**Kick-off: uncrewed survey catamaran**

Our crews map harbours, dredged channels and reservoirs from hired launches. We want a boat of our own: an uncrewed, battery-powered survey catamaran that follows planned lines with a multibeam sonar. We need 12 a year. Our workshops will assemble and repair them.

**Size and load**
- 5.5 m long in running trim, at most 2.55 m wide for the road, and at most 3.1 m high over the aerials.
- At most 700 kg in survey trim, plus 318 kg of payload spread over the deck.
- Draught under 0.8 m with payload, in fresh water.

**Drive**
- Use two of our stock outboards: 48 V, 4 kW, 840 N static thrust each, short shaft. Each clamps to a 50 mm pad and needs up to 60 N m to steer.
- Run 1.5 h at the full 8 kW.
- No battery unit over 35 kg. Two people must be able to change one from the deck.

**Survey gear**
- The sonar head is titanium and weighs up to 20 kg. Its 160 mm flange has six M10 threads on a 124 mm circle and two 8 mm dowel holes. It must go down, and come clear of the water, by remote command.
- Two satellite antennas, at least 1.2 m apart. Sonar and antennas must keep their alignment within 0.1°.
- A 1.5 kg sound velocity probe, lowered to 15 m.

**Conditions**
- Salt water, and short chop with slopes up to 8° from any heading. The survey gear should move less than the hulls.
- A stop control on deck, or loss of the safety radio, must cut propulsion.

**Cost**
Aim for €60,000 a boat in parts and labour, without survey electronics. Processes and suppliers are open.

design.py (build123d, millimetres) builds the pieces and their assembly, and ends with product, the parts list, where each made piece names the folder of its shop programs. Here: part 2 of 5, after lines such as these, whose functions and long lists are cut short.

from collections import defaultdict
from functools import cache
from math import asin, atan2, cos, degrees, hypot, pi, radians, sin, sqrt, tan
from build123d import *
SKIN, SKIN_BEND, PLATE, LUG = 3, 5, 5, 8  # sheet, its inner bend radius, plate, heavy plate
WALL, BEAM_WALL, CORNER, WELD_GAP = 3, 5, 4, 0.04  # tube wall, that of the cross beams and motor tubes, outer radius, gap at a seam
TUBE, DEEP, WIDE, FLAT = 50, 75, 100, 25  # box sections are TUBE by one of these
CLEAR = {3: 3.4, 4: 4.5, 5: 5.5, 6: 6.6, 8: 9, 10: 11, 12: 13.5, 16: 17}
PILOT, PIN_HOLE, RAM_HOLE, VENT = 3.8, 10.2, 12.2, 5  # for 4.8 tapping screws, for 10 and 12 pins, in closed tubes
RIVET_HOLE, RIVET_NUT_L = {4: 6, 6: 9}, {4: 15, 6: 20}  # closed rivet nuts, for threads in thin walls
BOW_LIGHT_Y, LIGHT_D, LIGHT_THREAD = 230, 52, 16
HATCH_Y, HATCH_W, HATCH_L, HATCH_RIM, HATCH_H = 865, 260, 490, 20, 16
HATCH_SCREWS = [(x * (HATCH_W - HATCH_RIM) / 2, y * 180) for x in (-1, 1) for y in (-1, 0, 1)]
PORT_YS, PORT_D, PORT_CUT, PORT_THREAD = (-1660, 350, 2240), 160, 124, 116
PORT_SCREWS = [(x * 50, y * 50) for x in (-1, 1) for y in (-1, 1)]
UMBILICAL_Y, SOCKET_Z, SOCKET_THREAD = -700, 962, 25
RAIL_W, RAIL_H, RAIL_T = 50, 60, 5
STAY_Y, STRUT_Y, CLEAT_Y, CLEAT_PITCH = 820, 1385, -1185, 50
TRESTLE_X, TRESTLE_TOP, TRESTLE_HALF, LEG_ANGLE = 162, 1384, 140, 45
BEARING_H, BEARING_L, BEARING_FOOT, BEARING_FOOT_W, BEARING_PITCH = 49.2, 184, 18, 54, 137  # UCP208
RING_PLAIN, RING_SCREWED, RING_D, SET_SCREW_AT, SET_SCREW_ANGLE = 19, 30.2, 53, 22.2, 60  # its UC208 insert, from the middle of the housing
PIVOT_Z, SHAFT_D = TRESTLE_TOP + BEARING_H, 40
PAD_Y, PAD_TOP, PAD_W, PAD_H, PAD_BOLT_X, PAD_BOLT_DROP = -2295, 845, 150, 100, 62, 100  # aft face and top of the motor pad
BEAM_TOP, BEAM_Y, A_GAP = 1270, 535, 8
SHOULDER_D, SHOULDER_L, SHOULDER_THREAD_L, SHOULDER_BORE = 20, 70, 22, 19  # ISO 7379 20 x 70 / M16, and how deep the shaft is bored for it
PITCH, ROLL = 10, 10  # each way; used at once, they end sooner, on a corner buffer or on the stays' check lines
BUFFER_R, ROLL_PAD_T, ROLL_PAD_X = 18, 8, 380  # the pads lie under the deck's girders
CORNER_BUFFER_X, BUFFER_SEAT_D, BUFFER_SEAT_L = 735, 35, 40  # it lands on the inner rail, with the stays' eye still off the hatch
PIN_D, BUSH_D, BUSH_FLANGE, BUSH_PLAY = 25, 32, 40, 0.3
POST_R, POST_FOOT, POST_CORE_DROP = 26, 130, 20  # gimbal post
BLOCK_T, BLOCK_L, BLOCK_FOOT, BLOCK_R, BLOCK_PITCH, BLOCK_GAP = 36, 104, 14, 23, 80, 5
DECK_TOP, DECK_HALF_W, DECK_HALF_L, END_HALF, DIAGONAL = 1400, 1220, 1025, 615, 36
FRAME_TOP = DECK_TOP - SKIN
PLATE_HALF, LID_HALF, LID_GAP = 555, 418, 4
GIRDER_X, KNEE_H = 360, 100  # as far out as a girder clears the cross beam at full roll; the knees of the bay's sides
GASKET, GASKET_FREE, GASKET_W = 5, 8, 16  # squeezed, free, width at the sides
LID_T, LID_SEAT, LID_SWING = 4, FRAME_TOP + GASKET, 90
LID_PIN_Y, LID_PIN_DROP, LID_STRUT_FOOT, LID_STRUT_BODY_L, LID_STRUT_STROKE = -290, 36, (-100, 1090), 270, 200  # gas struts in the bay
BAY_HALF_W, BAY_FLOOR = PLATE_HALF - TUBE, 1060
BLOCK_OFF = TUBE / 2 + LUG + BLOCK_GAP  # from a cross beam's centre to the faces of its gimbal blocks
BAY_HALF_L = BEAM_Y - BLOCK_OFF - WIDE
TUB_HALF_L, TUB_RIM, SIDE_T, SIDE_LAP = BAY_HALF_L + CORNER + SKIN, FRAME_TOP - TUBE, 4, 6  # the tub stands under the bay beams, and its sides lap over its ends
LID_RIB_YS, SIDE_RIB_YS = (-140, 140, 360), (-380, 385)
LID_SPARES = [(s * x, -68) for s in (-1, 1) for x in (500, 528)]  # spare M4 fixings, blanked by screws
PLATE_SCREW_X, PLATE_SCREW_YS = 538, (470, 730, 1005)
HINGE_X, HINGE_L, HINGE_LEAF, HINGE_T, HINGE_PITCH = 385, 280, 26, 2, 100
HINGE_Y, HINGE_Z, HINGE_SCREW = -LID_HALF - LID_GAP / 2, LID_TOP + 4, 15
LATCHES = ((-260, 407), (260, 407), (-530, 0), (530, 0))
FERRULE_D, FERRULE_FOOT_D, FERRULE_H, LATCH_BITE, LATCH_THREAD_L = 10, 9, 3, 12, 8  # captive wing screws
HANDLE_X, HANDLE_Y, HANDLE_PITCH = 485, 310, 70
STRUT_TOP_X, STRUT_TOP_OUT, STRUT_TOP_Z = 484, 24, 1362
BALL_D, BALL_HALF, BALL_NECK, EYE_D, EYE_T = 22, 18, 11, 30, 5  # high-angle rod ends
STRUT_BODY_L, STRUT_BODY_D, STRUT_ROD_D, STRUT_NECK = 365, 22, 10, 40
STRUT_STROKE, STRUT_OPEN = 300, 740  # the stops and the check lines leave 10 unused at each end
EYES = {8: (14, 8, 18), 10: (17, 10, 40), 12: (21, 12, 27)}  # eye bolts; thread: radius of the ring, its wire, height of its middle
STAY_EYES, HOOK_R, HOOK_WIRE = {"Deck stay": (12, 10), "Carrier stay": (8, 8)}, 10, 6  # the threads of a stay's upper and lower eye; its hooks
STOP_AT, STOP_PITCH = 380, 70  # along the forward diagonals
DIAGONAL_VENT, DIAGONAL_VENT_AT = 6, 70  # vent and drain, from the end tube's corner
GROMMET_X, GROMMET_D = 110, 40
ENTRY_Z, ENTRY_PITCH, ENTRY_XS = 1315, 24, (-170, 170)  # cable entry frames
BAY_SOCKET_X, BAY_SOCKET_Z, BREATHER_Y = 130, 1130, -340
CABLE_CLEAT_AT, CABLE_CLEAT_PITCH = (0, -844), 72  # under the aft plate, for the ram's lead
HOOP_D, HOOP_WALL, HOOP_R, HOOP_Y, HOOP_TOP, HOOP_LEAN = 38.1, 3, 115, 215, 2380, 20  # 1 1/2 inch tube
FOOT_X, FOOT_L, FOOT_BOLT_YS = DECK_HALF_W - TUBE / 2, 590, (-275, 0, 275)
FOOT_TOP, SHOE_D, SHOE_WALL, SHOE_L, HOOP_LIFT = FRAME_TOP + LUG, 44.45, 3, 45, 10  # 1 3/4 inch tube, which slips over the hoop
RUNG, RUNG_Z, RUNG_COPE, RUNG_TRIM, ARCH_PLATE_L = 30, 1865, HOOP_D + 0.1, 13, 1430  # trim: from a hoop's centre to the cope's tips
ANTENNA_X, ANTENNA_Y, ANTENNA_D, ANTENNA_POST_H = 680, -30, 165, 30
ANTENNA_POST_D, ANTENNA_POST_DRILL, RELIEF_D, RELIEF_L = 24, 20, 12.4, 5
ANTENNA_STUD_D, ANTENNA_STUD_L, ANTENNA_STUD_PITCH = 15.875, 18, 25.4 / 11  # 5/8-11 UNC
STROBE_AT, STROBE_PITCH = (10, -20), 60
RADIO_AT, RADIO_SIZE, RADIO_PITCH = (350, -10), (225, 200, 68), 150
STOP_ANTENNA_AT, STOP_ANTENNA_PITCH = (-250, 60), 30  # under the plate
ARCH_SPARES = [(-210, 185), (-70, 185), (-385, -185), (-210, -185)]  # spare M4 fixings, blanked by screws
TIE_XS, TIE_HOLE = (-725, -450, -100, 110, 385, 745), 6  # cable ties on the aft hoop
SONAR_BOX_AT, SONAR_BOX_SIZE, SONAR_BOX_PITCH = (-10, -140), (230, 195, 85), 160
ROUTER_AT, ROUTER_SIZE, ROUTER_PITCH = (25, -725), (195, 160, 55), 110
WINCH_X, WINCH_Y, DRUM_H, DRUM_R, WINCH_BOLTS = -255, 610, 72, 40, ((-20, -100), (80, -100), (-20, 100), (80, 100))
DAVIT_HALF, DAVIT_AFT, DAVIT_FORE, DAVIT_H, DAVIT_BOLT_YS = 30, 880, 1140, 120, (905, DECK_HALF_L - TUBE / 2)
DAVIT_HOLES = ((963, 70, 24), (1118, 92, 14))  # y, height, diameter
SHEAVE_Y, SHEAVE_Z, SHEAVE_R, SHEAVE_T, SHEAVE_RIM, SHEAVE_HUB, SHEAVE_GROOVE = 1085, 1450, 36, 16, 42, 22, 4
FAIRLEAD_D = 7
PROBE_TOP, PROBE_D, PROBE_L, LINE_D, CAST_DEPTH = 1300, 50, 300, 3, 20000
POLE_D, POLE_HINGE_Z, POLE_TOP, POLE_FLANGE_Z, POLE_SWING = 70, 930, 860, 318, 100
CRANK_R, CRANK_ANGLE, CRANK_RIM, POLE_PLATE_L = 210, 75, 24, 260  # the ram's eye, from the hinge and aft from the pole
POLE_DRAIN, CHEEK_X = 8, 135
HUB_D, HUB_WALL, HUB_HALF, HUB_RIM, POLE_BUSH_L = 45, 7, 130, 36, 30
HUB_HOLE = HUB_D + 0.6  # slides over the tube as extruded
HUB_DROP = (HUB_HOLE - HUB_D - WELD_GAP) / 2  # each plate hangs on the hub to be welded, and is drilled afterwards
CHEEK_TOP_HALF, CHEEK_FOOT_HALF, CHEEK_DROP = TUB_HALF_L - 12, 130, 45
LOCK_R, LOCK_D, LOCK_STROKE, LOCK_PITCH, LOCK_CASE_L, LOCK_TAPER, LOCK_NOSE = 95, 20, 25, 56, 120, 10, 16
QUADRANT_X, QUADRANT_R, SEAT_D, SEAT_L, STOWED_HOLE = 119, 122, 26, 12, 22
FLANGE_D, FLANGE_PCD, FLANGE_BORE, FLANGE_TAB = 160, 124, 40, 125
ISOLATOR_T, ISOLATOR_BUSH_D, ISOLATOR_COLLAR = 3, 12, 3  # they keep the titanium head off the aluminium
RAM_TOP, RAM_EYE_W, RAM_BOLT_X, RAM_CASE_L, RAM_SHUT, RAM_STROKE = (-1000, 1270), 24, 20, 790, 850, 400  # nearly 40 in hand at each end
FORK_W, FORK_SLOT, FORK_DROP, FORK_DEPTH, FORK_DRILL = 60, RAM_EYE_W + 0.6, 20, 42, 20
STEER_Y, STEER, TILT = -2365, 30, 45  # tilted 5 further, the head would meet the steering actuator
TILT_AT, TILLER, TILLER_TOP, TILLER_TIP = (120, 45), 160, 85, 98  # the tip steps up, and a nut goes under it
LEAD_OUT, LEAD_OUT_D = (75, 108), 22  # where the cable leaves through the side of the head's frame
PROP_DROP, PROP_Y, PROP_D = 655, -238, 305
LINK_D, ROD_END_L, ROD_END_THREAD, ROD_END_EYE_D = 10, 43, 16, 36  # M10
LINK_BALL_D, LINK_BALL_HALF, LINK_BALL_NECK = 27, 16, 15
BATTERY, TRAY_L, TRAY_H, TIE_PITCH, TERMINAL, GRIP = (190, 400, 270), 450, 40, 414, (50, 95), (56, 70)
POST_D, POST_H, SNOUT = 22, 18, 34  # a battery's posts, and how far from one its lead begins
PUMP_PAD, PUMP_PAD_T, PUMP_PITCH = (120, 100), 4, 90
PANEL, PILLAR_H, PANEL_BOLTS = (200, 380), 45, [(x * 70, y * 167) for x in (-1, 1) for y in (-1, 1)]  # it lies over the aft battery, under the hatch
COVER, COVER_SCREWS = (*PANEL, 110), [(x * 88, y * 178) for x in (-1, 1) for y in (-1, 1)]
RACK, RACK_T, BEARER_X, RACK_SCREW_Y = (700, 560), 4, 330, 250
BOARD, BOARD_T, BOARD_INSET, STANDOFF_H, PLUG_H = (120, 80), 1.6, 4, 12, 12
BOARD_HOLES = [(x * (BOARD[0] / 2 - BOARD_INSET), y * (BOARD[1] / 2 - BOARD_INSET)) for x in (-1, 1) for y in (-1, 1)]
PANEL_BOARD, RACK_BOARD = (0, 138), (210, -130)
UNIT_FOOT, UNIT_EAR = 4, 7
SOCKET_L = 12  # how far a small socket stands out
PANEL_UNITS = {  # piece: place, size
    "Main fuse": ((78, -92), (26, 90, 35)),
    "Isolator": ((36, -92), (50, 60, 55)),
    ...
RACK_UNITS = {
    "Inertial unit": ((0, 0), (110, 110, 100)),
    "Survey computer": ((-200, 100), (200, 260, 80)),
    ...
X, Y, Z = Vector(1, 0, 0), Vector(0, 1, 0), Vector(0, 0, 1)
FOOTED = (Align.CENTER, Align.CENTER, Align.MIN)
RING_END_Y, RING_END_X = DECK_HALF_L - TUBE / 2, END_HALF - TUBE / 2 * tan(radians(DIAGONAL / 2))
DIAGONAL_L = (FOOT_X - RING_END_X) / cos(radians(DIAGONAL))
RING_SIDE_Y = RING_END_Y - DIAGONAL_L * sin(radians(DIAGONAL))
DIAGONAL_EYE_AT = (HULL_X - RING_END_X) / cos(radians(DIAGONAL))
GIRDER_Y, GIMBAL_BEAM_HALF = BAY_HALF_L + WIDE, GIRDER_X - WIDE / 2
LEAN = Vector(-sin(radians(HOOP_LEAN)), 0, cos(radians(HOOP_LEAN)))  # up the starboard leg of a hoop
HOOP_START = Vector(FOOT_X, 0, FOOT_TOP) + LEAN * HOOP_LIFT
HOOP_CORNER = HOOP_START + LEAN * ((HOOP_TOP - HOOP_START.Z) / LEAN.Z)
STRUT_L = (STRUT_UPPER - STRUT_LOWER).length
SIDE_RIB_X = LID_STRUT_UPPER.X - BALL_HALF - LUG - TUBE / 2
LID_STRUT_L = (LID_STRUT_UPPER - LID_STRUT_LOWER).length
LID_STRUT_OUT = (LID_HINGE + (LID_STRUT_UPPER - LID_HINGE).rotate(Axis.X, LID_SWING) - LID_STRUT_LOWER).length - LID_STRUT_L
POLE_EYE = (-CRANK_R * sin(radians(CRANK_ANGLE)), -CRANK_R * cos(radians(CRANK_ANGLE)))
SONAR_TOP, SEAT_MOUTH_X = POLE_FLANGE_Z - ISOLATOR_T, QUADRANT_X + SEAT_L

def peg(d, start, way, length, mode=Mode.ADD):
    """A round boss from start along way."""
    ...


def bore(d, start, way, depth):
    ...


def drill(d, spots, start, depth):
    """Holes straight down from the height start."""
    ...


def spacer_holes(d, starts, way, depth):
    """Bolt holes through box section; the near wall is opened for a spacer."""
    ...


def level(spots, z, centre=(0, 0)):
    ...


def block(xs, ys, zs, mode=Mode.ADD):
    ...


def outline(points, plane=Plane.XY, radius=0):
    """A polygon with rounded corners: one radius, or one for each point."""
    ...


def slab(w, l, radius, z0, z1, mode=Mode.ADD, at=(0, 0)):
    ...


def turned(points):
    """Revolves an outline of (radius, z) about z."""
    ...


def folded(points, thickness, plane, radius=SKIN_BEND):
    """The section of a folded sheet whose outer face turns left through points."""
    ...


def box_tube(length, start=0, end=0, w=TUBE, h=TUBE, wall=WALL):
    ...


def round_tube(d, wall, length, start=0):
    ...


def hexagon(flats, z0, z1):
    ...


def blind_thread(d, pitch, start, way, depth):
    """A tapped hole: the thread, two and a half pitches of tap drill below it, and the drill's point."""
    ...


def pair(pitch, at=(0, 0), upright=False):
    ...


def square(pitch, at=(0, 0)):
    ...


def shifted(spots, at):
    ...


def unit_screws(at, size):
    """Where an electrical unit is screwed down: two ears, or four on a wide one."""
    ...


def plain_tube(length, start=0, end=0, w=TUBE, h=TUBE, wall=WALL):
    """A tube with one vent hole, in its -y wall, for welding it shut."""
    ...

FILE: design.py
def diagonal_tube(stop):
    with BuildPart() as p:
        box_tube(DIAGONAL_L, -DIAGONAL / 2, (90 - DIAGONAL) / 2, h=DEEP)
        spacer_holes(12, [(DIAGONAL_EYE_AT, 0, -DEEP / 2)], Z, DEEP)
        drill(DIAGONAL_VENT, [(DIAGONAL_VENT_AT, 0)], DEEP / 2, DEEP)
        for x, _ in pair(STOP_PITCH, (STOP_AT, 0)) if stop else ():
            bore(RIVET_HOLE[4], (x, TUBE / 2, 0), -Y, WALL)
    return p.part


@cache
def make_aft_diagonal():
    return diagonal_tube(False)


@cache
def make_fore_diagonal():
    return diagonal_tube(True)


@cache
def make_buffer_seat():
    with BuildPart() as p:
        peg(BUFFER_SEAT_D, (0, 0, 0), Z, BUFFER_SEAT_L)
        drill(6, [(0, 0)], BUFFER_SEAT_L, BUFFER_SEAT_L)  # M6
    return p.part


@cache
def make_side_tube():
    with BuildPart() as p:
        box_tube(2 * RING_SIDE_Y, (DIAGONAL - 90) / 2, (90 - DIAGONAL) / 2, h=DEEP)
        spacer_holes(8, [(RING_SIDE_Y + y, 0, -DEEP / 2) for y in FOOT_BOLT_YS], Z, DEEP)
    return p.part


@cache
def make_deck_stringer():
    half, off = DECK_HALF_L - TUBE, PLATE_SCREW_X - PLATE_HALF + TUBE / 2
    with BuildPart() as p:
        box_tube(2 * half, h=FLAT)
        drill(RIVET_HOLE[6], [(half, 0), *[(half + s * y, off) for s in (-1, 1) for y in PLATE_SCREW_YS[:-1]]], FLAT / 2, WALL)
    return p.part


def bay_beam(thread, screws):
    """+y is away from the bay; screws are given on the deck."""
    middle = BAY_HALF_L + WIDE / 2
    with BuildPart() as p:
        box_tube(2 * BAY_HALF_W, w=WIDE)
        spacer_holes(8, level(pair(BLOCK_PITCH, (BAY_HALF_W, BEAM_Y - BLOCK_OFF - BLOCK_T / 2 - middle)), -TUBE / 2), Z, TUBE)
        drill(RIVET_HOLE[thread], [(BAY_HALF_W + x, abs(y) - middle) for x, y in screws], TUBE / 2, WALL)
    return p.part


@cache
def make_aft_bay_beam():
    return bay_beam(4, hinge_screws(-1))


@cache
def make_fore_bay_beam():
    return bay_beam(6, LATCHES[:2])


@cache
def make_deck_girder():  # carries the ring, with its stays, struts and arch, from an end tube to a bay beam
    return plain_tube(DECK_HALF_L - TUBE - GIRDER_Y, w=WIDE, wall=BEAM_WALL)


@cache
def make_gimbal_beam():
    with BuildPart() as p:
        box_tube(2 * GIMBAL_BEAM_HALF)
        spacer_holes(8, level(pair(BLOCK_PITCH, (GIMBAL_BEAM_HALF, (BLOCK_T - TUBE) / 2)), -TUBE / 2), Z, TUBE)
    return p.part


@cache
def make_strut_lug():  # origin at the bolt, x outward
    with BuildPart() as p:
        with BuildSketch():
            Circle(15)
            Rectangle(STRUT_TOP_OUT, 30, align=(Align.MAX, Align.CENTER))
            Circle(CLEAR[8] / 2, mode=Mode.SUBTRACT)
        extrude(amount=LUG)
    return p.part


def block_bolts(end):
    return [spot for s in (-1, 1) for spot in pair(BLOCK_PITCH, (0, end * BEAM_Y + s * (BLOCK_OFF + BLOCK_T / 2)))]


def hinge_screws(side):
    return [(s * HINGE_X + k * HINGE_PITCH, HINGE_Y + side * HINGE_SCREW) for s in (-1, 1) for k in (-1, 0, 1)]


def deck_plate(end):
    """The fixed plate forward (+1) or aft (-1) of the lid, slotted for the gimbal post."""
    near = LID_HALF + LID_GAP
    slab(2 * PLATE_HALF, DECK_HALF_L - near, 3, 0, SKIN, at=(0, end * (DECK_HALF_L + near) / 2))
    slab(2 * POST_R + 22, 2 * BLOCK_OFF, 4, 0, SKIN, Mode.SUBTRACT, (0, end * BEAM_Y))
    drill(CLEAR[6], [(s * PLATE_SCREW_X, end * y) for s in (-1, 1) for y in PLATE_SCREW_YS], SKIN, SKIN)
    drill(CLEAR[8], block_bolts(end), SKIN, SKIN)
    drill(GROMMET_D, pair(2 * GROMMET_X, (0, -BEAM_Y)) if end < 0 else [(-GROMMET_X, BEAM_Y)], SKIN, SKIN)


@cache
def make_aft_plate():
    with BuildPart() as p:
        deck_plate(-1)
        drill(CLEAR[4], hinge_screws(-1), SKIN, SKIN)
        drill(CLEAR[8], pair(2 * RAM_BOLT_X, (0, -RING_END_Y)), SKIN, SKIN)
        drill(CLEAR[6], square(ROUTER_PITCH, ROUTER_AT), SKIN, SKIN)
        drill(CLEAR[6], pair(CABLE_CLEAT_PITCH, CABLE_CLEAT_AT), SKIN, SKIN)
    return p.part


@cache
def make_fore_plate():
    with BuildPart() as p:
        deck_plate(1)
        drill(CLEAR[8], shifted(WINCH_BOLTS, (WINCH_X, WINCH_Y)) + [(WINCH_X, y) for y in DAVIT_BOLT_YS], SKIN, SKIN)
    return p.part


def handle_screws():
    return [spot for s in (-1, 1) for spot in pair(HANDLE_PITCH, (s * HANDLE_X, HANDLE_Y), True)]


@cache
def make_lid():
    with BuildPart() as p:
        slab(2 * PLATE_HALF, 2 * LID_HALF, 3, 0, LID_T)
        drill(4, hinge_screws(1) + LID_SPARES, LID_T, LID_T)  # M4
        drill(FERRULE_D, LATCHES, LID_T, LID_T)
        drill(CLEAR[6], [*square(SONAR_BOX_PITCH, SONAR_BOX_AT), *handle_screws()], LID_T, LID_T)
    return p.part


@cache
def make_lid_rib():
    return plain_tube(2 * SIDE_RIB_X - TUBE, h=FLAT)


@cache
def make_lid_side_rib():  # carries a gas strut's thrust to hinge and latch
    with BuildPart() as p:
        box_tube(SIDE_RIB_YS[1] - SIDE_RIB_YS[0], h=FLAT)
    return p.part


@cache
def make_lid_gasket():  # soft closed-cell sponge, drawn free; the lid squeezes it by 3, down to the latches' ferrules
    with BuildPart() as p:
        slab(2 * (BAY_HALF_W + CORNER + GASKET_W), 2 * LID_HALF, 3, 0, GASKET_FREE)
        slab(2 * (BAY_HALF_W + CORNER), 2 * BAY_HALF_L, 3, 0, GASKET_FREE, Mode.SUBTRACT)
        drill(FERRULE_FOOT_D, LATCHES[:2], GASKET_FREE, GASKET_FREE)
        drill(CLEAR[6], hinge_screws(1), GASKET_FREE, GASKET_FREE)  # clear of the screws' tips
    return p.part


BAY_LINE = [(-TUB_HALF_L, TUB_RIM), (-TUB_HALF_L, BAY_FLOOR), (TUB_HALF_L, BAY_FLOOR), (TUB_HALF_L, TUB_RIM)]
ENTRIES = [(x, -1) for x in ENTRY_XS] + [(ENTRY_XS[0], 1)]  # x and wall of each cable entry frame
ENTRY_WAYS, ENTRY_SCREW = 7, 200


@cache
def make_bay_tub():
    with BuildPart() as p:
        extrude(folded(BAY_LINE, SKIN, Plane.YZ), amount=BAY_HALF_W, both=True)
        drill(20.4, [(0, BREATHER_Y)], BAY_FLOOR + SKIN, SKIN)
        for s in (-1, 1):
            bore(SOCKET_THREAD + 0.4, (s * BAY_SOCKET_X, -TUB_HALF_L, BAY_SOCKET_Z), Y, SKIN)
        for x, end in ENTRIES:
            with BuildSketch(Plane.XZ.offset(-end * TUB_HALF_L)):
                with Locations((x, ENTRY_Z)):
                    SlotOverall(ENTRY_WAYS * ENTRY_PITCH, ENTRY_PITCH)
                    with Locations(*pair(ENTRY_SCREW)):
                        Circle(RIVET_HOLE[4] / 2)
            extrude(amount=SKIN, dir=-end * Y, mode=Mode.SUBTRACT)
    return p.part


@cache
def make_bay_side():
    """Laid on from outside, over the ends of the tub, and up under the stringer; its knees close the bay beams and take their twist."""
    half, top, foot = TUB_HALF_L + SIDE_LAP, FRAME_TOP - FLAT, BAY_FLOOR - SIDE_LAP
    edge, radii = [(half, foot), (half, TUB_RIM - KNEE_H), (GIRDER_Y, TUB_RIM - SIDE_LAP), (GIRDER_Y, top)], [14, 30, 0, 0]
    with BuildPart() as p:
        extrude(outline(edge + [(-y, z) for y, z in reversed(edge)], radius=radii + radii[::-1]), amount=SIDE_T, dir=Z)
        drill(CLEAR[8], [LID_STRUT_FOOT], SIDE_T, SIDE_T)
    return p.part


@cache
def make_rack_bearer():
    half = BAY_HALF_L - 12
    with BuildPart() as p:
        box_tube(2 * half, h=FLAT)
        drill(RIVET_HOLE[6], pair(2 * RACK_SCREW_Y, (half, 0)), FLAT / 2, WALL)
    return p.part


def rack_screws():
    return [(x * BEARER_X, y * RACK_SCREW_Y) for x in (-1, 1) for y in (-1, 1)]


@cache
def make_rack_plate():
    with BuildPart() as p:
        slab(*RACK, 10, 0, RACK_T)
        drill(CLEAR[6], rack_screws(), RACK_T, RACK_T)
        drill(4, [spot for unit in RACK_UNITS.values() for spot in unit_screws(*unit)], RACK_T, RACK_T)  # M4
        drill(4.2, shifted(BOARD_HOLES, RACK_BOARD), RACK_T, RACK_T)  # clinch standoffs
    return p.part


@cache
def make_controller_board():
    with BuildPart() as p:
        slab(*BOARD, 3, 0, BOARD_T)
        drill(3.2, BOARD_HOLES, BOARD_T, BOARD_T)
    return p.part


# ---- Sonar pole
def cheek(lock):
    """Origin at the pole's hinge, x forward; it spans the bay's floor from wall to wall."""
    top = BAY_FLOOR - POLE_HINGE_Z
    with BuildPart() as p:
        extrude(outline([(-CHEEK_TOP_HALF, top), (-CHEEK_TOP_HALF, top - 10), (-CHEEK_FOOT_HALF, -CHEEK_DROP), (CHEEK_FOOT_HALF, -CHEEK_DROP), (CHEEK_TOP_HALF, top - 10), (CHEEK_TOP_HALF, top)]), amount=LUG, dir=Z)
        fillet(p.edges().filter_by(Axis.Z).group_by(Axis.Y)[0], 20)
        drill(PIN_D, [(0, 0)], LUG, LUG)
        if lock:
            drill(LOCK_D, [(LOCK_R, 0)], LUG, LUG)  # reamed, it guides the piston
            drill(6, pair(LOCK_PITCH, (LOCK_R, 0), True), LUG, LUG)  # M6
    return p.part


@cache
def make_plain_cheek():
    return cheek(False)


@cache
def make_lock_cheek():
    return cheek(True)


@cache
def make_pole_plate():  # a crank for the ram; origin at the hinge, x forward
    eye_x, eye_y = POLE_EYE
    rim = [(HUB_RIM, HUB_RIM), (-HUB_RIM, HUB_RIM), (eye_x - CRANK_RIM, eye_y + CRANK_RIM), (eye_x - CRANK_RIM, eye_y - CRANK_RIM), (-28, -POLE_PLATE_L), (28, -POLE_PLATE_L), (28, -90), (HUB_RIM, -HUB_RIM)]
    with BuildPart() as p:
        extrude(outline(rim, radius=12), amount=LUG, dir=Z)
        drill(HUB_HOLE, [(0, -HUB_DROP)], LUG, LUG)
        drill(RAM_HOLE, [POLE_EYE], LUG, LUG)
    return p.part


@cache
def make_pole_hub():  # holds the bushes far apart
    with BuildPart() as p:
        round_tube(HUB_D, HUB_WALL, 2 * HUB_HALF)
        bore(BUSH_D, (0, 0, 0), X, 2 * HUB_HALF)  # reamed after welding
    return p.part


@cache
def make_lock_quadrant():  # origin at the hinge, x forward; a seat for the pole down, a roomy hole for it stowed
    beyond = 15
    with BuildPart() as p:
        with BuildSketch() as sketch:
            with BuildLine():
                rim = CenterArc((0, 0), QUADRANT_R, -POLE_SWING - beyond, POLE_SWING + 2 * beyond)
                Polyline(rim @ 1, (-HUB_RIM, HUB_RIM), rim @ 0)
            make_face()
            fillet(sketch.vertices(), 12)
        extrude(amount=LUG, dir=Z)
        drill(HUB_HOLE, [(0, -HUB_DROP)], LUG, LUG)
        drill(SEAT_D, [(LOCK_R, 0)], LUG, LUG)
        drill(STOWED_HOLE, [(LOCK_R * cos(radians(POLE_SWING)), -LOCK_R * sin(radians(POLE_SWING)))], LUG, LUG)
    return p.part


def lock_cone(x):
    """The diameter of the piston's nose at x, when it is home; its taper begins at the cheek's inner face."""
    return LOCK_D - 0.04 - 2 * (CHEEK_X - x) * tan(radians(LOCK_TAPER))


SEAT_OUTSIDE, SEAT_BORES = SEAT_D + 0.04, [lock_cone(x) + 0.01 for x in (QUADRANT_X, SEAT_MOUTH_X)]


@cache
def make_lock_seat():  # pressed in; the piston's cone wedges in it and takes out the ram's backlash
    r, (small, large) = SEAT_OUTSIDE / 2, SEAT_BORES
    with BuildPart() as p:
        turned([(small / 2, 0), (r - 0.5, 0), (r, 0.5), (r, SEAT_L), (large / 2, SEAT_L)])
    return p.part


@cache
def make_pole():
    with BuildPart() as p:
        round_tube(POLE_D, WALL, POLE_TOP - POLE_FLANGE_Z - LUG)
        bore(POLE_DRAIN, (12, POLE_D / 2, 0), -Y, 2 * WALL)
    return p.part


FLANGE_BOLTS = [(FLANGE_PCD / 2 * cos(k * pi / 3), FLANGE_PCD / 2 * sin(k * pi / 3)) for k in range(6)]
FLANGE_DOWELS = pair(FLANGE_PCD, upright=True)


@cache
def make_pole_flange():  # its tab carries the pole's anode, on bare metal
    with BuildPart() as p:
        Cylinder(FLANGE_D / 2, LUG, align=FOOTED)
        slab(70, FLANGE_TAB + 25, 20, 0, LUG, at=(0, -(FLANGE_TAB + 25) / 2))
        drill(FLANGE_BORE, [(0, 0)], LUG, LUG)
        drill(ISOLATOR_BUSH_D + 0.2, FLANGE_BOLTS, LUG, LUG)
        drill(8.1, FLANGE_DOWELS, LUG, LUG)
        drill(8, [(0, -FLANGE_TAB)], LUG, LUG)  # M8
    return p.part


@cache
def make_isolating_gasket():
    with BuildPart() as p:
        Cylinder(FLANGE_D / 2, ISOLATOR_T, align=FOOTED)
        drill(FLANGE_BORE, [(0, 0)], ISOLATOR_T, ISOLATOR_T)
        drill(CLEAR[10], FLANGE_BOLTS, ISOLATOR_T, ISOLATOR_T)
        drill(CLEAR[8], FLANGE_DOWELS, ISOLATOR_T, ISOLATOR_T)
    return p.part


@cache
def make_ram_bracket():  # a fork; origin at the pin
    top = FRAME_TOP - DEEP - RAM_TOP[1]
    with BuildPart() as p:
        block((-FORK_W / 2, FORK_W / 2), (-TUBE / 2, TUBE / 2), (-FORK_DROP, top))
        block((-FORK_SLOT / 2, FORK_SLOT / 2), (-TUBE / 2, TUBE / 2), (-FORK_DROP, FORK_DEPTH - FORK_DROP), Mode.SUBTRACT)
        bore(RAM_HOLE, (-FORK_W / 2, 0, 0), X, FORK_W)
        for x, _ in pair(2 * RAM_BOLT_X):
            blind_thread(8, 1.25, (x, 0, top), -Z, FORK_DRILL)
    return p.part


# ---- Arch
@cache
def make_hoop():
    port = lambda v: Vector(-v.X, v.Y, v.Z)
    with BuildPart() as p:
        with BuildLine() as path:
            FilletPolyline(HOOP_START, HOOP_CORNER, port(HOOP_CORNER), port(HOOP_START), radius=HOOP_R)
        with BuildSketch(Plane(origin=HOOP_START, z_dir=LEAN)):
            Circle(HOOP_D / 2)
            Circle(HOOP_D / 2 - HOOP_WALL, mode=Mode.SUBTRACT)
        sweep(path=path.line)
    return p.part


@cache
def make_hoop_shoe():  # takes the hoop's square end
    with BuildPart() as p:
        round_tube(SHOE_D, SHOE_WALL, SHOE_L, HOOP_LEAN)
    return p.part


@cache
def make_arch_foot():
    with BuildPart() as p:
        slab(TUBE + 6, FOOT_L, 8, 0, LUG)
        drill(CLEAR[8], [(0, y) for y in FOOT_BOLT_YS], LUG, LUG)
        drill(10, pair(2 * HOOP_Y, upright=True), LUG, LUG)  # vents for welding
    return p.part


@cache
def make_rung():
    with BuildPart() as p:
        box_tube(2 * (HOOP_Y - RUNG_TRIM), w=RUNG, h=RUNG)
        drill(RUNG_COPE, pair(2 * HOOP_Y, (HOOP_Y - RUNG_TRIM, 0)), RUNG / 2, RUNG)
        drill(VENT, [(HOOP_Y - RUNG_TRIM, 0)], WALL - RUNG / 2, WALL)
    return p.part

@cache
def make_arch_plate():
    with BuildPart() as p:
        slab(ARCH_PLATE_L, 2 * HOOP_Y, 10, 0, SKIN)
        drill(CLEAR[8], pair(2 * ANTENNA_X, (0, ANTENNA_Y)), SKIN, SKIN)
        drill(4, ARCH_SPARES, SKIN, SKIN)  # M4
        drill(CLEAR[6], pair(STROBE_PITCH, STROBE_AT) + square(RADIO_PITCH, RADIO_AT) + pair(STOP_ANTENNA_PITCH, STOP_ANTENNA_AT), SKIN, SKIN)
        drill(TIE_HOLE, [(x, HOOP_D / 2 + 0.6 - HOOP_Y) for x in TIE_XS if abs(x) < ARCH_PLATE_L / 2], SKIN, SKIN)
    return p.part


@cache
def make_antenna_post():
    r, foot, top, neck = ANTENNA_STUD_D / 2, ANTENNA_POST_D / 2, ANTENNA_POST_H + ANTENNA_STUD_L, ANTENNA_POST_H + RELIEF_L
    with BuildPart() as p:
        turned([(0, 0), (foot, 0), (foot, ANTENNA_POST_H), (RELIEF_D / 2, ANTENNA_POST_H), (RELIEF_D / 2, neck), (r, neck), (r, top - 1.5), (r - 1.5, top), (0, top)])
        blind_thread(8, 1.25, (0, 0, 0), Z, ANTENNA_POST_DRILL)
    return p.part


# ---- Davit of the profiler
@cache
def make_davit():
    """One side and the top of the hood over the sheave."""
    with BuildPart() as p:
        extrude(folded([(DAVIT_HALF, 0), (DAVIT_HALF, DAVIT_H), (-DAVIT_HALF, DAVIT_H)], SKIN, Plane.XZ), amount=DAVIT_FORE - DAVIT_AFT, dir=Y)
        bore(PIN_HOLE, (DAVIT_HALF, SHEAVE_Y - DAVIT_AFT, SHEAVE_Z - DECK_TOP), -X, SKIN)
        for y, z, d in DAVIT_HOLES:
            bore(d, (DAVIT_HALF, y - DAVIT_AFT, z), -X, SKIN)
    return p.part


@cache
def make_davit_side():
    with BuildPart() as p:
        block((0, DAVIT_FORE - DAVIT_AFT), (0, DAVIT_H - SKIN), (0, SKIN))
        drill(PIN_HOLE, [(SHEAVE_Y - DAVIT_AFT, SHEAVE_Z - DECK_TOP)], SKIN, SKIN)
        for y, z, d in DAVIT_HOLES:
            drill(d, [(y - DAVIT_AFT, z)], SKIN, SKIN)
    return p.part


@cache
def make_davit_foot():
    with BuildPart() as p:
        length = DAVIT_FORE - DAVIT_AFT
        slab(2 * (DAVIT_HALF - SKIN) - WELD_GAP, length, 3, 0, LUG, at=(0, length / 2))
        slab(SHEAVE_T + 8, 44, 5, 0, LUG, Mode.SUBTRACT, (0, SHEAVE_Y - DAVIT_AFT))
        drill(FAIRLEAD_D, [(0, SHEAVE_Y - DAVIT_AFT + SHEAVE_R + LINE_D / 2)], LUG, LUG)
        drill(8, [(0, y - DAVIT_AFT) for y in DAVIT_BOLT_YS], LUG, LUG)  # M8
    return p.part


SHEAVE_HALF = DAVIT_HALF - SKIN - 0.3


@cache
def make_sheave():
    side = [(PIN_HOLE / 2, SHEAVE_HALF), (SHEAVE_HUB / 2, SHEAVE_HALF), (SHEAVE_HUB / 2, SHEAVE_T / 2), (SHEAVE_RIM, SHEAVE_T / 2), (SHEAVE_RIM, SHEAVE_GROOVE / 2), (SHEAVE_R, SHEAVE_GROOVE / 2)]
    with BuildPart() as p:
        turned(side + [(r, -z) for r, z in reversed(side)])
    return p.part


# ---- Standard parts
HEX = {6: (10, 4, 6.8), 8: (13, 5.3, 9.2), 10: (16, 6.4, 11.4), 12: (18, 7.5, 14.4), 16: (24, 10, 17)}  # flats, head, lock nut
SEAL_T, FLANGE_HEAD = 1.5, (17.9, 1.2, 8.1)  # DIN 6921 M8: flange, its thickness, the head's height
BUTTON = {3: (5.7, 1.65), 4: (7.6, 2.2), 6: (10.5, 3.3), 8: (14, 4.4)}


@cache
def make_bolt(d, length):
    with BuildPart() as p:
        hexagon(HEX[d][0], 0, HEX[d][1])
        peg(d, (0, 0, 0), -Z, length)
    return p.part


@cache
def make_flange_bolt(length):
    flange, flange_t, head = FLANGE_HEAD
    with BuildPart() as p:
        peg(flange, (0, 0, 0), Z, flange_t)
        hexagon(HEX[8][0], 0, head)
        peg(8, (0, 0, 0), -Z, length)
    return p.part


@cache
def make_shoulder_screw():  # ISO 7379; the shoulder pilots through the carrier into the shaft, and doesn't bottom
    with BuildPart() as p:
        peg(30, (0, 0, 0), Z, 14)
        peg(SHOULDER_D - 0.04, (0, 0, 0), -Z, SHOULDER_L)
        peg(16, (0, 0, -SHOULDER_L), -Z, SHOULDER_THREAD_L)
        with BuildSketch(Plane.XY.offset(14)):
            RegularPolygon(5, 6, major_radius=False)
        extrude(amount=-8, mode=Mode.SUBTRACT)
    return p.part


@cache
def make_button_screw(d, length):
    head, height = BUTTON[d]
    with BuildPart() as p:
        turned([(0, -length), (d / 2, -length), (d / 2, 0), (head / 2, 0), (head / 2, height / 4), (head / 2.6, height * 0.75), (head / 4.4, height), (0, height)])
    return p.part


@cache
def make_cap_screw(d, length):
    with BuildPart() as p:
        peg({4: 7, 6: 10, 8: 13}[d], (0, 0, 0), Z, d)
        peg(d, (0, 0, 0), -Z, length)
    return p.part


@cache
def make_tapping_screw():
    with BuildPart() as p:
        turned([(0, -16), (0.5, -16), (2.4, -12.2), (2.4, 0), (4.55, 0), (4.55, 2.3), (3, 4), (0, 4)])
    return p.part


@cache
def make_lock_nut(d):
    with BuildPart() as p:
        hexagon(HEX[d][0], 0, 0.74 * HEX[d][2])
        peg(0.88 * HEX[d][0], (0, 0, 0), Z, HEX[d][2])
        bore(d, (0, 0, 0), Z, HEX[d][2])
    return p.part


@cache
def make_thin_nut():
    with BuildPart() as p:
        hexagon(HEX[10][0], 0, 5)
        bore(10, (0, 0, 0), Z, 5)
    return p.part


@cache
def make_rivet_nut(d):  # drawn without the bulge that setting raises behind the wall
    with BuildPart() as p:
        peg(RIVET_HOLE[d], (0, 0, 0), -Z, RIVET_NUT_L[d])
        bore(d, (0, 0, 0), -Z, RIVET_NUT_L[d] - 2)
    return p.part


@cache
def make_ring(inner, outer, length):
    with BuildPart() as p:
        Cylinder(outer / 2, length, align=FOOTED)
        bore(inner, (0, 0, 0), Z, length)
    return p.part


@cache
def make_rod(d, length, way=1):
    with BuildPart() as p:
        peg(d, (0, 0, 0), way * Z, length)
    return p.part


@cache
def make_eye_bolt(d, length):
    collar, (r, wire, height) = 1.25 * d, EYES[d]
    with BuildPart() as p:
        turned([(0, -length), (d / 2, -length), (d / 2, 0), (collar, 0), (collar, 4), (wire / 2 - 1, height - r + 2), (0, height - r + 2)])
        with Locations((0, 0, height)):
            Torus(r, wire / 2, rotation=(90, 0, 0))
    return p.part


@cache
def make_pillar():
    with BuildPart() as p:
        hexagon(HEX[8][0], 0, PILLAR_H)
        peg(8, (0, 0, 0), -Z, LUG - 0.5)
        drill(8, [(0, 0)], PILLAR_H, 16)
    return p.part


@cache
def make_insulating_bush():
    with BuildPart() as p:
        turned([(5.1, 0.2 - LUG), (ISOLATOR_BUSH_D / 2, 0.2 - LUG), (ISOLATOR_BUSH_D / 2, 0), (10, 0), (10, ISOLATOR_COLLAR), (5.1, ISOLATOR_COLLAR)])
    return p.part


GLAND_WAY = {16: 7, 25: 18, 32: 22}  # thread: cable


@cache
def make_gland(thread):
    with BuildPart() as p:
        hexagon(thread + 5, 0, 5)
        turned([(0, -15), (thread / 2, -15), (thread / 2, 0), (thread / 2 + 2, 0), (thread / 2 + 2, 14), (thread / 2 - 2, 20), (0, 20)])
        bore(GLAND_WAY[thread], (0, 0, -15), Z, 35)
    return p.part


@cache
def make_gland_nut(thread):
    with BuildPart() as p:
        hexagon(thread + 5, 0, 5)
        bore(thread, (0, 0, 0), Z, 5)
    return p.part


SOCKET_NOSE_D, SOCKET_FLANGE_T, SOCKET_THREAD_L, SOCKET_DEPTH, PLUG_L, PLUG_DROP = 24, 4, 18, 28, 42, 40


@cache
def make_bulkhead_socket():
    with BuildPart() as p:
        peg(34, (0, 0, 0), Z, SOCKET_FLANGE_T)
        peg(SOCKET_NOSE_D, (0, 0, 0), Z, SOCKET_FLANGE_T + 12)
        peg(SOCKET_THREAD, (0, 0, 0), -Z, SOCKET_THREAD_L)
        peg(20, (0, 0, 0), -Z, SOCKET_DEPTH)
    return p.part


@cache
def make_plug(length, elbow=False):
    """A plug with its coupling ring, from the socket's flange; a short one is a cap."""
    with BuildPart() as p:
        peg(32, (0, 0, 0), Z, 18)
        peg(24, (0, 0, 0), Z, length)
        if elbow:
            peg(22, (0, 0, length - 12), X, PLUG_DROP)
        bore(SOCKET_NOSE_D, (0, 0, 0), Z, 12)
    return p.part


@cache
def make_breather():
    with BuildPart() as p:
        hexagon(24, 0, 10)
        peg(20, (0, 0, 0), -Z, 10)
        drill(4, [(0, 0)], 10, 20)
    return p.part


CABLE_CLEAT_DROP = 11


@cache
def make_cable_cleat():  # hangs from z = 0
    with BuildPart() as p:
        slab(CABLE_CLEAT_PITCH + 16, 18, 4, -20, 0)
        bore(7.2, (0, -9, -CABLE_CLEAT_DROP), Y, 18)
        drill(6, pair(CABLE_CLEAT_PITCH), 0, 16)
    return p.part


@cache
def make_cable_tie():
    """Round the hoop's top, the leads abaft it and the edge of the arch plate; origin on the hoop's axis."""
    r, aft, top = HOOP_D / 2, SHOE_D / 2 + 9, HOOP_D / 2 + SKIN
    with BuildPart() as p:
        for t, mode in ((1.2, Mode.ADD), (0, Mode.SUBTRACT)):
            corners = [(-aft - t, -r - t), (r + t, -r - t), (r + t, top + t), (-aft - t, top + t)]
            extrude(outline(corners, Plane.YZ, [k + t for k in (8, r - 0.1, 1, 14)]), amount=2.4, both=True, mode=mode)
    return p.part


@cache
def make_grommet():
    r = GROMMET_D / 2
    with BuildPart() as p:
        turned([(r - 3, 2), (r + 3, 2), (r + 3, 0), (r, 0), (r, -SKIN), (r + 1, -SKIN), (r + 1, -SKIN - 2), (r - 3, -SKIN - 2)])
    return p.part


@cache
def make_tube_plug():
    with BuildPart() as p:
        slab(TUBE, RAIL_H, CORNER, 0, 3)
        slab(TUBE - 2 * WALL, RAIL_H - 2 * WALL, 2, -12, 0)
    return p.part


@cache
def make_entry_frame():
    with BuildPart() as p:
        slab(ENTRY_SCREW + 18, 38, 5, 0, 8)
        drill(12, [((k - ENTRY_WAYS // 2) * ENTRY_PITCH, 0) for k in range(ENTRY_WAYS)], 8, 8)
        drill(CLEAR[4], pair(ENTRY_SCREW), 8, 8)
    return p.part


# ---- Bought hull fittings
@cache
def make_hatch_frame():
    w, l = HATCH_W - 2 * HATCH_RIM, HATCH_L - 2 * HATCH_RIM
    with BuildPart() as p:
        slab(HATCH_W, HATCH_L, 28, 0, 5)
        slab(w - 1, l - 1, 12, -15, 0)
        slab(w - 7, l - 7, 9, -15, 5, Mode.SUBTRACT)
        drill(5.2, HATCH_SCREWS, 5, 5)
    return p.part


@cache
def make_hatch_lid():
    w, l, latch = HATCH_W - 2 * HATCH_RIM - 7, HATCH_L - 2 * HATCH_RIM - 7, 125
    with BuildPart() as p:
        slab(HATCH_W - 2, HATCH_L - 2, 27, 5, HATCH_H)
        fillet(p.edges().group_by(Axis.Z)[-1], 4)
        drill(10, HATCH_SCREWS, 10, 5)
        slab(w, l, 9, -10, 5)
        slab(w - 8, l - 8, 5, -10, 10, Mode.SUBTRACT)
        block((-2, 2), (-HATCH_L / 2, HATCH_L / 2), (HATCH_H - 1.5, HATCH_H), Mode.SUBTRACT)
        for y in (-latch, 0, latch):
            block((-HATCH_W / 2, HATCH_W / 2), (y - 2, y + 2), (HATCH_H - 1.5, HATCH_H), Mode.SUBTRACT)
        for y in (-latch, latch):  # cam latches
            peg(70, (0, y, -4), Z, HATCH_H + 5)
            drill(56, [(0, y)], HATCH_H + 1, 14)
            with Locations(Pos(0, y, 3) * Rot(0, 0, 30)):
                Box(12, 58, HATCH_H - 2, align=FOOTED)
    return p.part


@cache
def make_port_ring():
    with BuildPart() as p:
        turned([(PORT_THREAD / 2, -14), (PORT_CUT / 2 - 0.5, -14), (PORT_CUT / 2 - 0.5, 0), (PORT_D / 2, 0), (PORT_D / 2, 3), (PORT_THREAD / 2, 3)])
        drill(5.2, PORT_SCREWS, 3, 3)
    return p.part


@cache
def make_port_lid():
    r, rim = PORT_THREAD / 2, PORT_D / 2
    with BuildPart() as p:
        turned([(0, -12), (r, -12), (r, 3), (r + 5, 3), (r + 5, 7.5), (rim - 3, 7.5), (rim - 3, 3), (rim, 3), (rim, 8), (rim - 3, 10), (0, 10)])
        drill(26, pair(70, upright=True), 10, 16)  # finger holes
    return p.part


@cache
def make_cleat():
    with BuildPart() as p:
        for x, _ in pair(CLEAT_PITCH):
            peg(24, (x, 0, 0), Z, 30)
        revolve(outline([(-75, 0), (-73, 4), (-35, 8), (35, 8), (73, 4), (75, 0)], Plane.XY.offset(30)), Axis((0, 0, 30), X))
        drill(CLEAR[8], pair(CLEAT_PITCH), 10, 10)
        drill(15, pair(CLEAT_PITCH), 40, 30)
    return p.part


@cache
def make_bow_light():
    with BuildPart() as p:
        turned([(0, -14), (LIGHT_THREAD / 2, -14), (LIGHT_THREAD / 2, 0), (LIGHT_D / 2, 0), (LIGHT_D / 2, 10), (22, 12), (22, 34), (16, 44), (0, 48)])
    return p.part


@cache
def make_drain_plug():
    with BuildPart() as p:
        peg(16, (0, 0, 0), -Z, 12)
        peg(24, (0, 0, 0), Z, 3)
        hexagon(17, 3, 10)
    return p.part


@cache
def make_anode():
    with BuildPart() as p:
        turned([(4.5, 0), (45, 0), (45, 6), (34, 16), (12, 16), (12, 8), (4.5, 8)])
    return p.part


@cache
def make_battery():
    w, l, h = BATTERY
    with BuildPart() as p:
        slab(w, l, 10, 0, h)
        for s in (-1, 1):
            peg(POST_D, (s * TERMINAL[0], -s * TERMINAL[1], h), Z, POST_H)
            slab(58, 130, 10, h - 42, h, Mode.SUBTRACT, (s * GRIP[0], s * GRIP[1]))  # a sunk handle
            peg(14, (s * GRIP[0], s * GRIP[1] - 65, h - 8), Y, 130)
    return p.part


@cache
def make_post_clamp(height):
    """Under its insulating boot; the lead leaves along +y, level with the post's top."""
    with BuildPart() as p:
        turned([(POST_D / 2, 0), (18, 0), (18, height - 4), (14, height), (0, height), (0, POST_H), (POST_D / 2, POST_H)])
        peg(18, (0, POST_D / 2 + 1, POST_H), Y, SNOUT - POST_D / 2 - 1)
    return p.part


@cache
def make_bilge_pump():
    with BuildPart() as p:
        slab(PUMP_PITCH + 14, 30, 6, 0, UNIT_FOOT)
        turned([(0, -14), (23, -14), (23, 0), (33, 0), (33, 40), (28, 44), (28, 96), (22, 102), (0, 102)])
        peg(19, (0, 0, 26), -Y, 52)
        peg(14, (0, 0, 102), Z, SOCKET_L)
        drill(CLEAR[4], pair(PUMP_PITCH), UNIT_FOOT, UNIT_FOOT)
    return p.part


@cache
def make_unit(size, fins=False, drum=False, coil=False, studs=0, knob=False):
    """An electrical unit on a foot with ears: sockets on top, or so many terminals at each end."""
    w, l, h = size
    with BuildPart() as p:
        slab(w, l + 4 * UNIT_EAR, 3, 0, UNIT_FOOT)
        peg(w, (0, 0, 0), Z, h) if drum else slab(w, l, 4, 0, h)
        for k in range(int(w // 12) if fins else 0):
            block((12 * k - w / 2 + 6, 12 * k - w / 2 + 11), (-l / 2 + 26, l / 2), (h - 8, h), Mode.SUBTRACT)
        for spot in [unit_stud(size, end, pole) for end in (-1, 1) for pole in ((0,), (-1, 1))[studs - 1]] if studs else unit_sockets(size):
            peg(12, (*spot, h), Z, 8)
        if coil:  # its socket, which also carries the contact that reports back
            peg(10, (*coil_socket(size), h), Z, 8)
        if knob:  # stands out through the cover, under the hatch
            turned([(0, h), (5, h), (5, COVER[2] - 5), (16, COVER[2] - 5), (16, COVER[2] + 4), (0, COVER[2] + 4)])
            slab(10, 30, 3, COVER[2] + 4, COVER[2] + 20)
        drill(CLEAR[4], unit_screws((0, 0), size), UNIT_FOOT, UNIT_FOOT)
    return p.part


def unit_sockets(size):
    count = int(size[0] // 20)
    return [(18 * (k - (count - 1) / 2), 13 - size[1] / 2) for k in range(count)]


def unit_stud(size, end, pole):
    return pole * size[0] / 4, end * (size[1] / 2 - 12)


def coil_socket(size):
    return size[0] / 2 - 10, 0


@cache
def make_power_cover():
    w, l, h = COVER
    with BuildPart() as p:
        slab(w, l, 9, 0, h)
        slab(w - 6, l - 6, 6, 0, h - 3, Mode.SUBTRACT)
        for spot in COVER_SCREWS:
            peg(15, (*spot, 0), Z, h)
        drill(CLEAR[4], COVER_SCREWS, 6, 6)
        drill(10, COVER_SCREWS, h, h - 6)
        for end in (-1, 1):  # cable entries, closed by brush strips and open below, so that it lifts off the leads
            block((-78, 78), (end * (l / 2 - 4), end * l / 2), (0, h - 4), Mode.SUBTRACT)
        drill(33, [PANEL_UNITS["Isolator"][0]], h, 3)
    return p.part


# ---- Bought suspension parts
@cache
def make_pillow_block():  # UCP208; the shaft lies along y
    with BuildPart() as p:
        slab(BEARING_L, BEARING_FOOT_W, 12, 0, BEARING_FOOT)
        extrude(outline([(-52, BEARING_FOOT), (52, BEARING_FOOT), (48, BEARING_H), (-48, BEARING_H)], Plane.XZ), amount=15, both=True)
        peg(96, (0, -17, BEARING_H), Y, 34)
        bore(60, (0, -BEARING_FOOT_W / 2, BEARING_H), Y, BEARING_FOOT_W)
        with BuildSketch():
            with Locations(*pair(BEARING_PITCH)):
                SlotOverall(20, 17)
        extrude(amount=BEARING_FOOT, mode=Mode.SUBTRACT)
    return p.part


SET_SCREW_WAYS = [X.rotate(Axis.Z, s * SET_SCREW_ANGLE) for s in (-1, 1)]


@cache
def make_bearing_ring():  # UC208; its long side, with the two set screws, is +z
    r = RING_D / 2
    with BuildPart() as p:
        turned([(SHAFT_D / 2, -RING_PLAIN), (r, -RING_PLAIN), (r, -17), (29.95, -17), (29.95, 17), (r, 17), (r, RING_SCREWED), (SHAFT_D / 2, RING_SCREWED)])
        for way in SET_SCREW_WAYS:
            bore(8, (0, 0, SET_SCREW_AT), way, 30)  # M8 x 1
    return p.part


def buffer_h():
    """So high that the trestle's leg meets its dome at the end of the hull's travel."""
    reach = TRESTLE_HALF * sin(radians(LEG_ANGLE)) + (TRESTLE_TOP - PIVOT_Z) * cos(radians(LEG_ANGLE))
    slope = radians(LEG_ANGLE - PITCH)
    return BEAM_TOP - DEEP - PIVOT_Z - (reach + BUFFER_R - BEAM_Y * sin(slope)) / cos(slope) + BUFFER_R


@cache
def make_buffer():
    with BuildPart() as p:
        peg(2 * BUFFER_R, (0, 0, 0), Z, buffer_h() - BUFFER_R)
        with Locations((0, 0, buffer_h() - BUFFER_R)):
            Sphere(BUFFER_R, arc_size1=0, align=FOOTED)
        peg(6, (0, 0, 0), -Z, 16)
    return p.part


@cache
def make_ball(bolt, d, half, neck):
    with BuildPart() as p:
        Sphere(d / 2)
        Cylinder(neck / 2, 2 * half)
        Cylinder(bolt / 2 + 0.05, 2 * half, mode=Mode.SUBTRACT)
    return p.part


@cache
def make_ball_stud():  # its tapped foot is at z = BALL_HALF
    with BuildPart() as p:
        Sphere(BALL_D / 2)
        peg(BALL_NECK, (0, 0, 0), Z, BALL_HALF)
        hexagon(16, BALL_HALF - 4, BALL_HALF)
        bore(8, (0, 0, BALL_HALF), -Z, BALL_HALF)
    return p.part


def ball_eye(ball_d=BALL_D, d=EYE_D):
    """The ring round a ball, at the origin, with its neck toward +x."""
    Cylinder(d / 2, EYE_T)
    block((0, d / 2 + 4), (-d / 6, d / 6), (-EYE_T / 2, EYE_T / 2))
    Sphere(ball_d / 2 + 0.03, mode=Mode.SUBTRACT)


@cache
def make_rod_end():
    with BuildPart() as p:
        ball_eye(LINK_BALL_D, ROD_END_EYE_D)
        peg(16, (ROD_END_EYE_D / 2 + 3, 0, 0), X, ROD_END_L - ROD_END_EYE_D / 2 - 3)
        bore(LINK_D, (ROD_END_L, 0, 0), -X, ROD_END_THREAD + 2)
    return p.part


HULL_STRUT = (STRUT_BODY_D, STRUT_ROD_D, STRUT_BODY_L, STRUT_L, STRUT_L + STRUT_STROKE - STRUT_OPEN, STRUT_OPEN - STRUT_L)  # body, rod, body's length, length as drawn, stroke in and out
LID_STRUT = (STRUT_BODY_D, STRUT_ROD_D, LID_STRUT_BODY_L, LID_STRUT_L, LID_STRUT_STROKE - LID_STRUT_OUT, LID_STRUT_OUT)


@cache
def make_strut_body(d, rod_d, length, *_):
    with BuildPart() as p:
        ball_eye()
        peg(13, (EYE_D / 2 + 3, 0, 0), X, STRUT_NECK - EYE_D / 2)
        peg(d, (STRUT_NECK, 0, 0), X, length - STRUT_NECK)
        bore(d - 3, (STRUT_NECK + 3, 0, 0), X, length - STRUT_NECK - 13)
        bore(rod_d + 0.1, (length, 0, 0), -X, 10)
    return p.part


@cache
def make_strut_rod(d, rod_d, length, drawn, inward, outward):
    tip = drawn - length + 10 + outward
    with BuildPart() as p:
        ball_eye()
        peg(rod_d, (EYE_D / 2 + 3, 0, 0), X, tip - EYE_D / 2)
        peg(13, (EYE_D / 2 + 3, 0, 0), X, STRUT_NECK - EYE_D / 2)
        peg(d - 3.1, (tip, 0, 0), X, length - STRUT_NECK - 13 - outward - inward)
    return p.part


@cache
def make_stay(kind, stem):
    """A ribbed rubber snubber, which hangs slack on its hooks when shortened; z = 0 and length are the middles of the eyes' wire that it hooks on."""
    length, (upper, lower) = stay_length(kind), (HOOK_R - HOOK_WIRE / 2 - EYES[d][1] / 2 - 0.02 for d in STAY_EYES[kind])
    coils = max(round((length - 2 * stem) / 26), 2)
    rise = (length - 2 * stem) / coils
    with BuildPart() as p:
        cover = [(r, stem + rise * (k + f)) for k in range(coils) for r, f in ((7, 0), (10, 0.3), (10, 0.7))]
        start, end, r = upper + HOOK_R, length - lower - HOOK_R, HOOK_WIRE / 2 - 0.4
        turned([(0, start), (r, start), (r, stem), *cover, (7, length - stem), (r, length - stem), (r, end), (0, end)])
        with Locations((0, 0, upper), (0, 0, length - lower)):
            Torus(HOOK_R, HOOK_WIRE / 2, rotation=(90, 0, 0))
    return p.part


# ---- Bought outboard
STOP_PIN, STOP_PIN_R, STOP_PIN_ANGLE, TRIM_PIN = 32, 4, -35, (41, -40)
CHEEK_IN, CHEEK_OUT, SCREW_Z = 52, 72, -33
PAD_AFT = PAD_Y - STEER_Y
HEAD_SIDE = [(62, 95), (62, 178), (-68, 207), (-116, 132), (-108, 92)]


@cache
def make_outboard_clamp():
    side = [(165, -55), (165, 32), (142, 65), (100, 65), (45, 48), (12, -5), (8, -40), (34, -62), (44, -125), (PAD_AFT, -125), (PAD_AFT, 0), (143, 0), (143, -55)]
    stop = Vector(0, *TILT_AT) + Vector(0, cos(radians(STOP_PIN_ANGLE)), sin(radians(STOP_PIN_ANGLE))) * STOP_PIN
    with BuildPart() as p:
        for s in (-1, 1):
            extrude(outline(side, Plane.YZ.offset(s * CHEEK_IN)), amount=CHEEK_OUT - CHEEK_IN, dir=s * X)
            peg(28, (s * CHEEK_OUT, *TILT_AT), s * X, 10)
            bore(8, (s * PAD_BOLT_X, PAD_AFT, -PAD_BOLT_DROP), -Y, 20)
            bore(12, (s * PAD_BOLT_X, 143, SCREW_Z), Y, 22)
        block((-CHEEK_IN, CHEEK_IN), (PAD_AFT - 8, PAD_AFT), (-125, -60))
        peg(20, (-CHEEK_OUT - 14, *TILT_AT), X, 2 * CHEEK_OUT + 55)
        peg(10, (-CHEEK_OUT - 8, *TRIM_PIN), X, 2 * CHEEK_OUT + 16)
        peg(2 * STOP_PIN_R, stop - X * CHEEK_IN, X, 2 * CHEEK_IN)
    return p.part


@cache
def make_clamp_screw():  # along z from the pad's face
    with BuildPart() as p:
        turned([(0, 0), (15, 0), (15, 4), (6, 8), (6, 62), (0, 62)])
        extrude(outline([(-10, -10), (66, -7), (66, 7), (-10, 10)], Plane.XY.offset(50), 5), amount=14, dir=Z)
    return p.part


@cache
def make_outboard_swivel():
    lug = STOP_PIN_ANGLE + degrees(asin(STOP_PIN_R / STOP_PIN)) + TILT
    with BuildPart() as p:
        peg(56, (0, 0, -48), Z, 118)
        extrude(outline([(15, -48), (TRIM_PIN[0] - 5, -48), (TRIM_PIN[0] - 5, -25), (66, 24), (TILT_AT[0], 28), (TILT_AT[0], 62), (15, 68)], Plane.YZ), amount=18, both=True)
        peg(38, (0.2 - CHEEK_IN, *TILT_AT), X, 2 * CHEEK_IN - 0.4)
        with Locations(Pos(0, *TILT_AT) * Rot(lug, 0, 0)):
            Box(36, STOP_PIN + 6, 8, align=(Align.CENTER, Align.MIN, Align.MIN))
        bore(20.1, (-CHEEK_IN, *TILT_AT), X, 2 * CHEEK_IN)
        bore(40.1, (0, 0, -48), Z, 118)
    return p.part


def foil(z, nose, tail, half):
    with BuildSketch(Plane.XY.offset(z)) as sketch:
        with BuildLine():
            chord = nose - tail
            flank = [(2, tail), (0.7 * half, nose - 0.66 * chord), (half, nose - 0.3 * chord), (0.75 * half, nose - 0.08 * chord)]
            Spline(*flank, (0, nose), *[(-x, y) for x, y in reversed(flank)])
            Line((-2, tail), (2, tail))
        make_face()
    return sketch.sketch


LEG_FOIL, BAND = (32, -108, 37), (-138, -92)
FAIRING_SCREWS = ((-22, 37, 29), (-45, -78, 25))  # y, z, and x of the seat


@cache
def make_outboard_leg():
    """Tiller, head frame with its handle, fairing, strut, motor pod and skeg."""
    nose, tail, half = LEG_FOIL
    pod = [(0, 110), (24, 102), (44, 76), (55, 30), (56, -20), (56, -130), (48, -200), (36, PROP_Y + 2)]
    with BuildPart() as p:
        extrude(foil(BAND[1], *LEG_FOIL), amount=75 - BAND[1], dir=Z)
        block((-50, 50), (-8, 50), (-48.3, 70.3), Mode.SUBTRACT)
        bore(59, (0, 0, -48.3), Z, 118.6)
        peg(40, (0, 0, BAND[0]), Z, 75 - BAND[0])
        for s in (-1, 1):  # screws of the fairing's halves
            for y, z, seat in FAIRING_SCREWS:
                bore(13, (s * seat, y, z), s * X, half)
                peg(8, (s * seat, y, z), s * X, 3)
        loft([foil(BAND[0], nose - 2, tail + 1, half - 3).face(), foil(-330, 26, -104, 25).face(), foil(25 - PROP_DROP, 28, -112, 22).face()])
        slab(120, 250, 55, -470, -464, at=(0, -125))  # anti-ventilation plate
        with BuildSketch(Plane.XY.offset(-PROP_DROP)):
            with BuildLine():
                Spline(*pod, tangents=(X, (-0.35, -1)))
                Polyline(pod[-1], (0, pod[-1][1]), pod[0])
            make_face()
        revolve(axis=Axis((0, 0, -PROP_DROP), Y))
        extrude(outline([(20, -PROP_DROP - 40), (-90, -PAD_TOP), (-165, -PAD_TOP), (-175, -PROP_DROP - 40)], Plane.YZ), amount=4, both=True)
        bore(16.1, (0, PROP_Y + 2, -PROP_DROP), Y, 50)
        bore(30, (0, PROP_Y + 32, -PROP_DROP), Y, 8.2)
        base = [(-22, TILLER - 14), (-50, 62), (-50, -60), (-22, -110), (22, -110), (50, -60), (50, 62), (22, TILLER - 14)]
        extrude(outline(base, Plane.XY.offset(TILLER_TOP - 12), 10), amount=12, dir=Z)
        extrude(outline([(-15, TILLER + 15), (-26, TILLER - 46), (26, TILLER - 46), (15, TILLER + 15)], Plane.XY.offset(TILLER_TOP), 8), amount=TILLER_TIP - TILLER_TOP, dir=Z)
        drill(PIN_HOLE, [(0, TILLER)], TILLER_TIP, TILLER_TIP - TILLER_TOP)
        for s in (-1, 1):
            rim = [(110, TILLER_TOP - 4), (64, 182), (-70, 212), (-121, 132), (-112, TILLER_TOP - 4)]
            extrude(outline(rim, Plane.YZ.offset(s * 42), 5), amount=10, dir=s * X)
            window = [(50, 112), (48, 170), (-63, 195), (-101, 134), (-85, 112)]
            extrude(outline(window, Plane.YZ.offset(s * 42), 5), amount=10, dir=s * X, mode=Mode.SUBTRACT)
            bore(LEAD_OUT_D, (s * 42, *LEAD_OUT), s * X, 10)
        extrude(outline([(-60, 210), (-172, 190), (-180, 168), (-160, 168), (-60, 194)], Plane.YZ.offset(42)), amount=10, dir=X)
        extrude(outline([(-150, 194), (-172, 190), (-180, 168), (-160, 168)], Plane.YZ.offset(-50), 3), amount=94, dir=X)
    return p.part


@cache
def make_outboard_band():
    nose, tail, half = LEG_FOIL
    with BuildPart() as p:
        extrude(foil(BAND[0], nose + 1, tail - 1, half + 1), amount=BAND[1] - BAND[0], dir=Z)
        bore(40, (0, 0, BAND[0]), Z, BAND[1] - BAND[0])
    return p.part


@cache
def make_outboard_cover():
    with BuildPart() as p:
        extrude(outline([(y, z if z > 100 else TILLER_TOP) for y, z in HEAD_SIDE], Plane.YZ, 4), amount=42, both=True)
        for s in (-1, 1):
            peg(18, (s * 24, HEAD_SIDE[0][0], LEAD_OUT[1]), Y, LEAD_OUT[0] - HEAD_SIDE[0][0])  # elbow sockets for the cable
            peg(LEAD_OUT_D - 1, (s * 12, *LEAD_OUT), s * X, 30)
    return p.part


def blade_section(radius, chord, angle, thickness):
    with BuildSketch(Pos(radius, 0, 34) * Rot(angle, 0, 0) * Plane.YZ.location) as sketch:
        with BuildLine():
            for s in (-1, 1):
                ThreePointArc((s * chord / 2, 0), (0, s * thickness / 2), (-s * chord / 2, 0))
        make_face()
    return sketch.sketch


@cache
def make_propeller():  # about z, hub from z = 0 aft to +z
    stations = ((26, 46, 58, 9), (70, 92, 36, 6), (115, 88, 24, 4), (PROP_D / 2 - 12, 48, 19, 3), (PROP_D / 2, 14, 18, 2))  # radius, chord, angle, thickness
    with BuildPart() as blade:
        loft([blade_section(*station).face() for station in stations])
    with BuildPart() as p:
        turned([(0, -46), (8, -46), (8, -40.1), (14.5, -40.1), (14.5, -32.1), (8, -32.1), (8, 0), (35, 0), (32, 62), (20, 78), (0, 86)])
        with PolarLocations(0, 3):
            add(blade.part)
    return p.part


# ---- Bought actuators
STEER_STROKE, ROD_D, STEER_SOCKET = 95, 22, (-127, -30, 0)
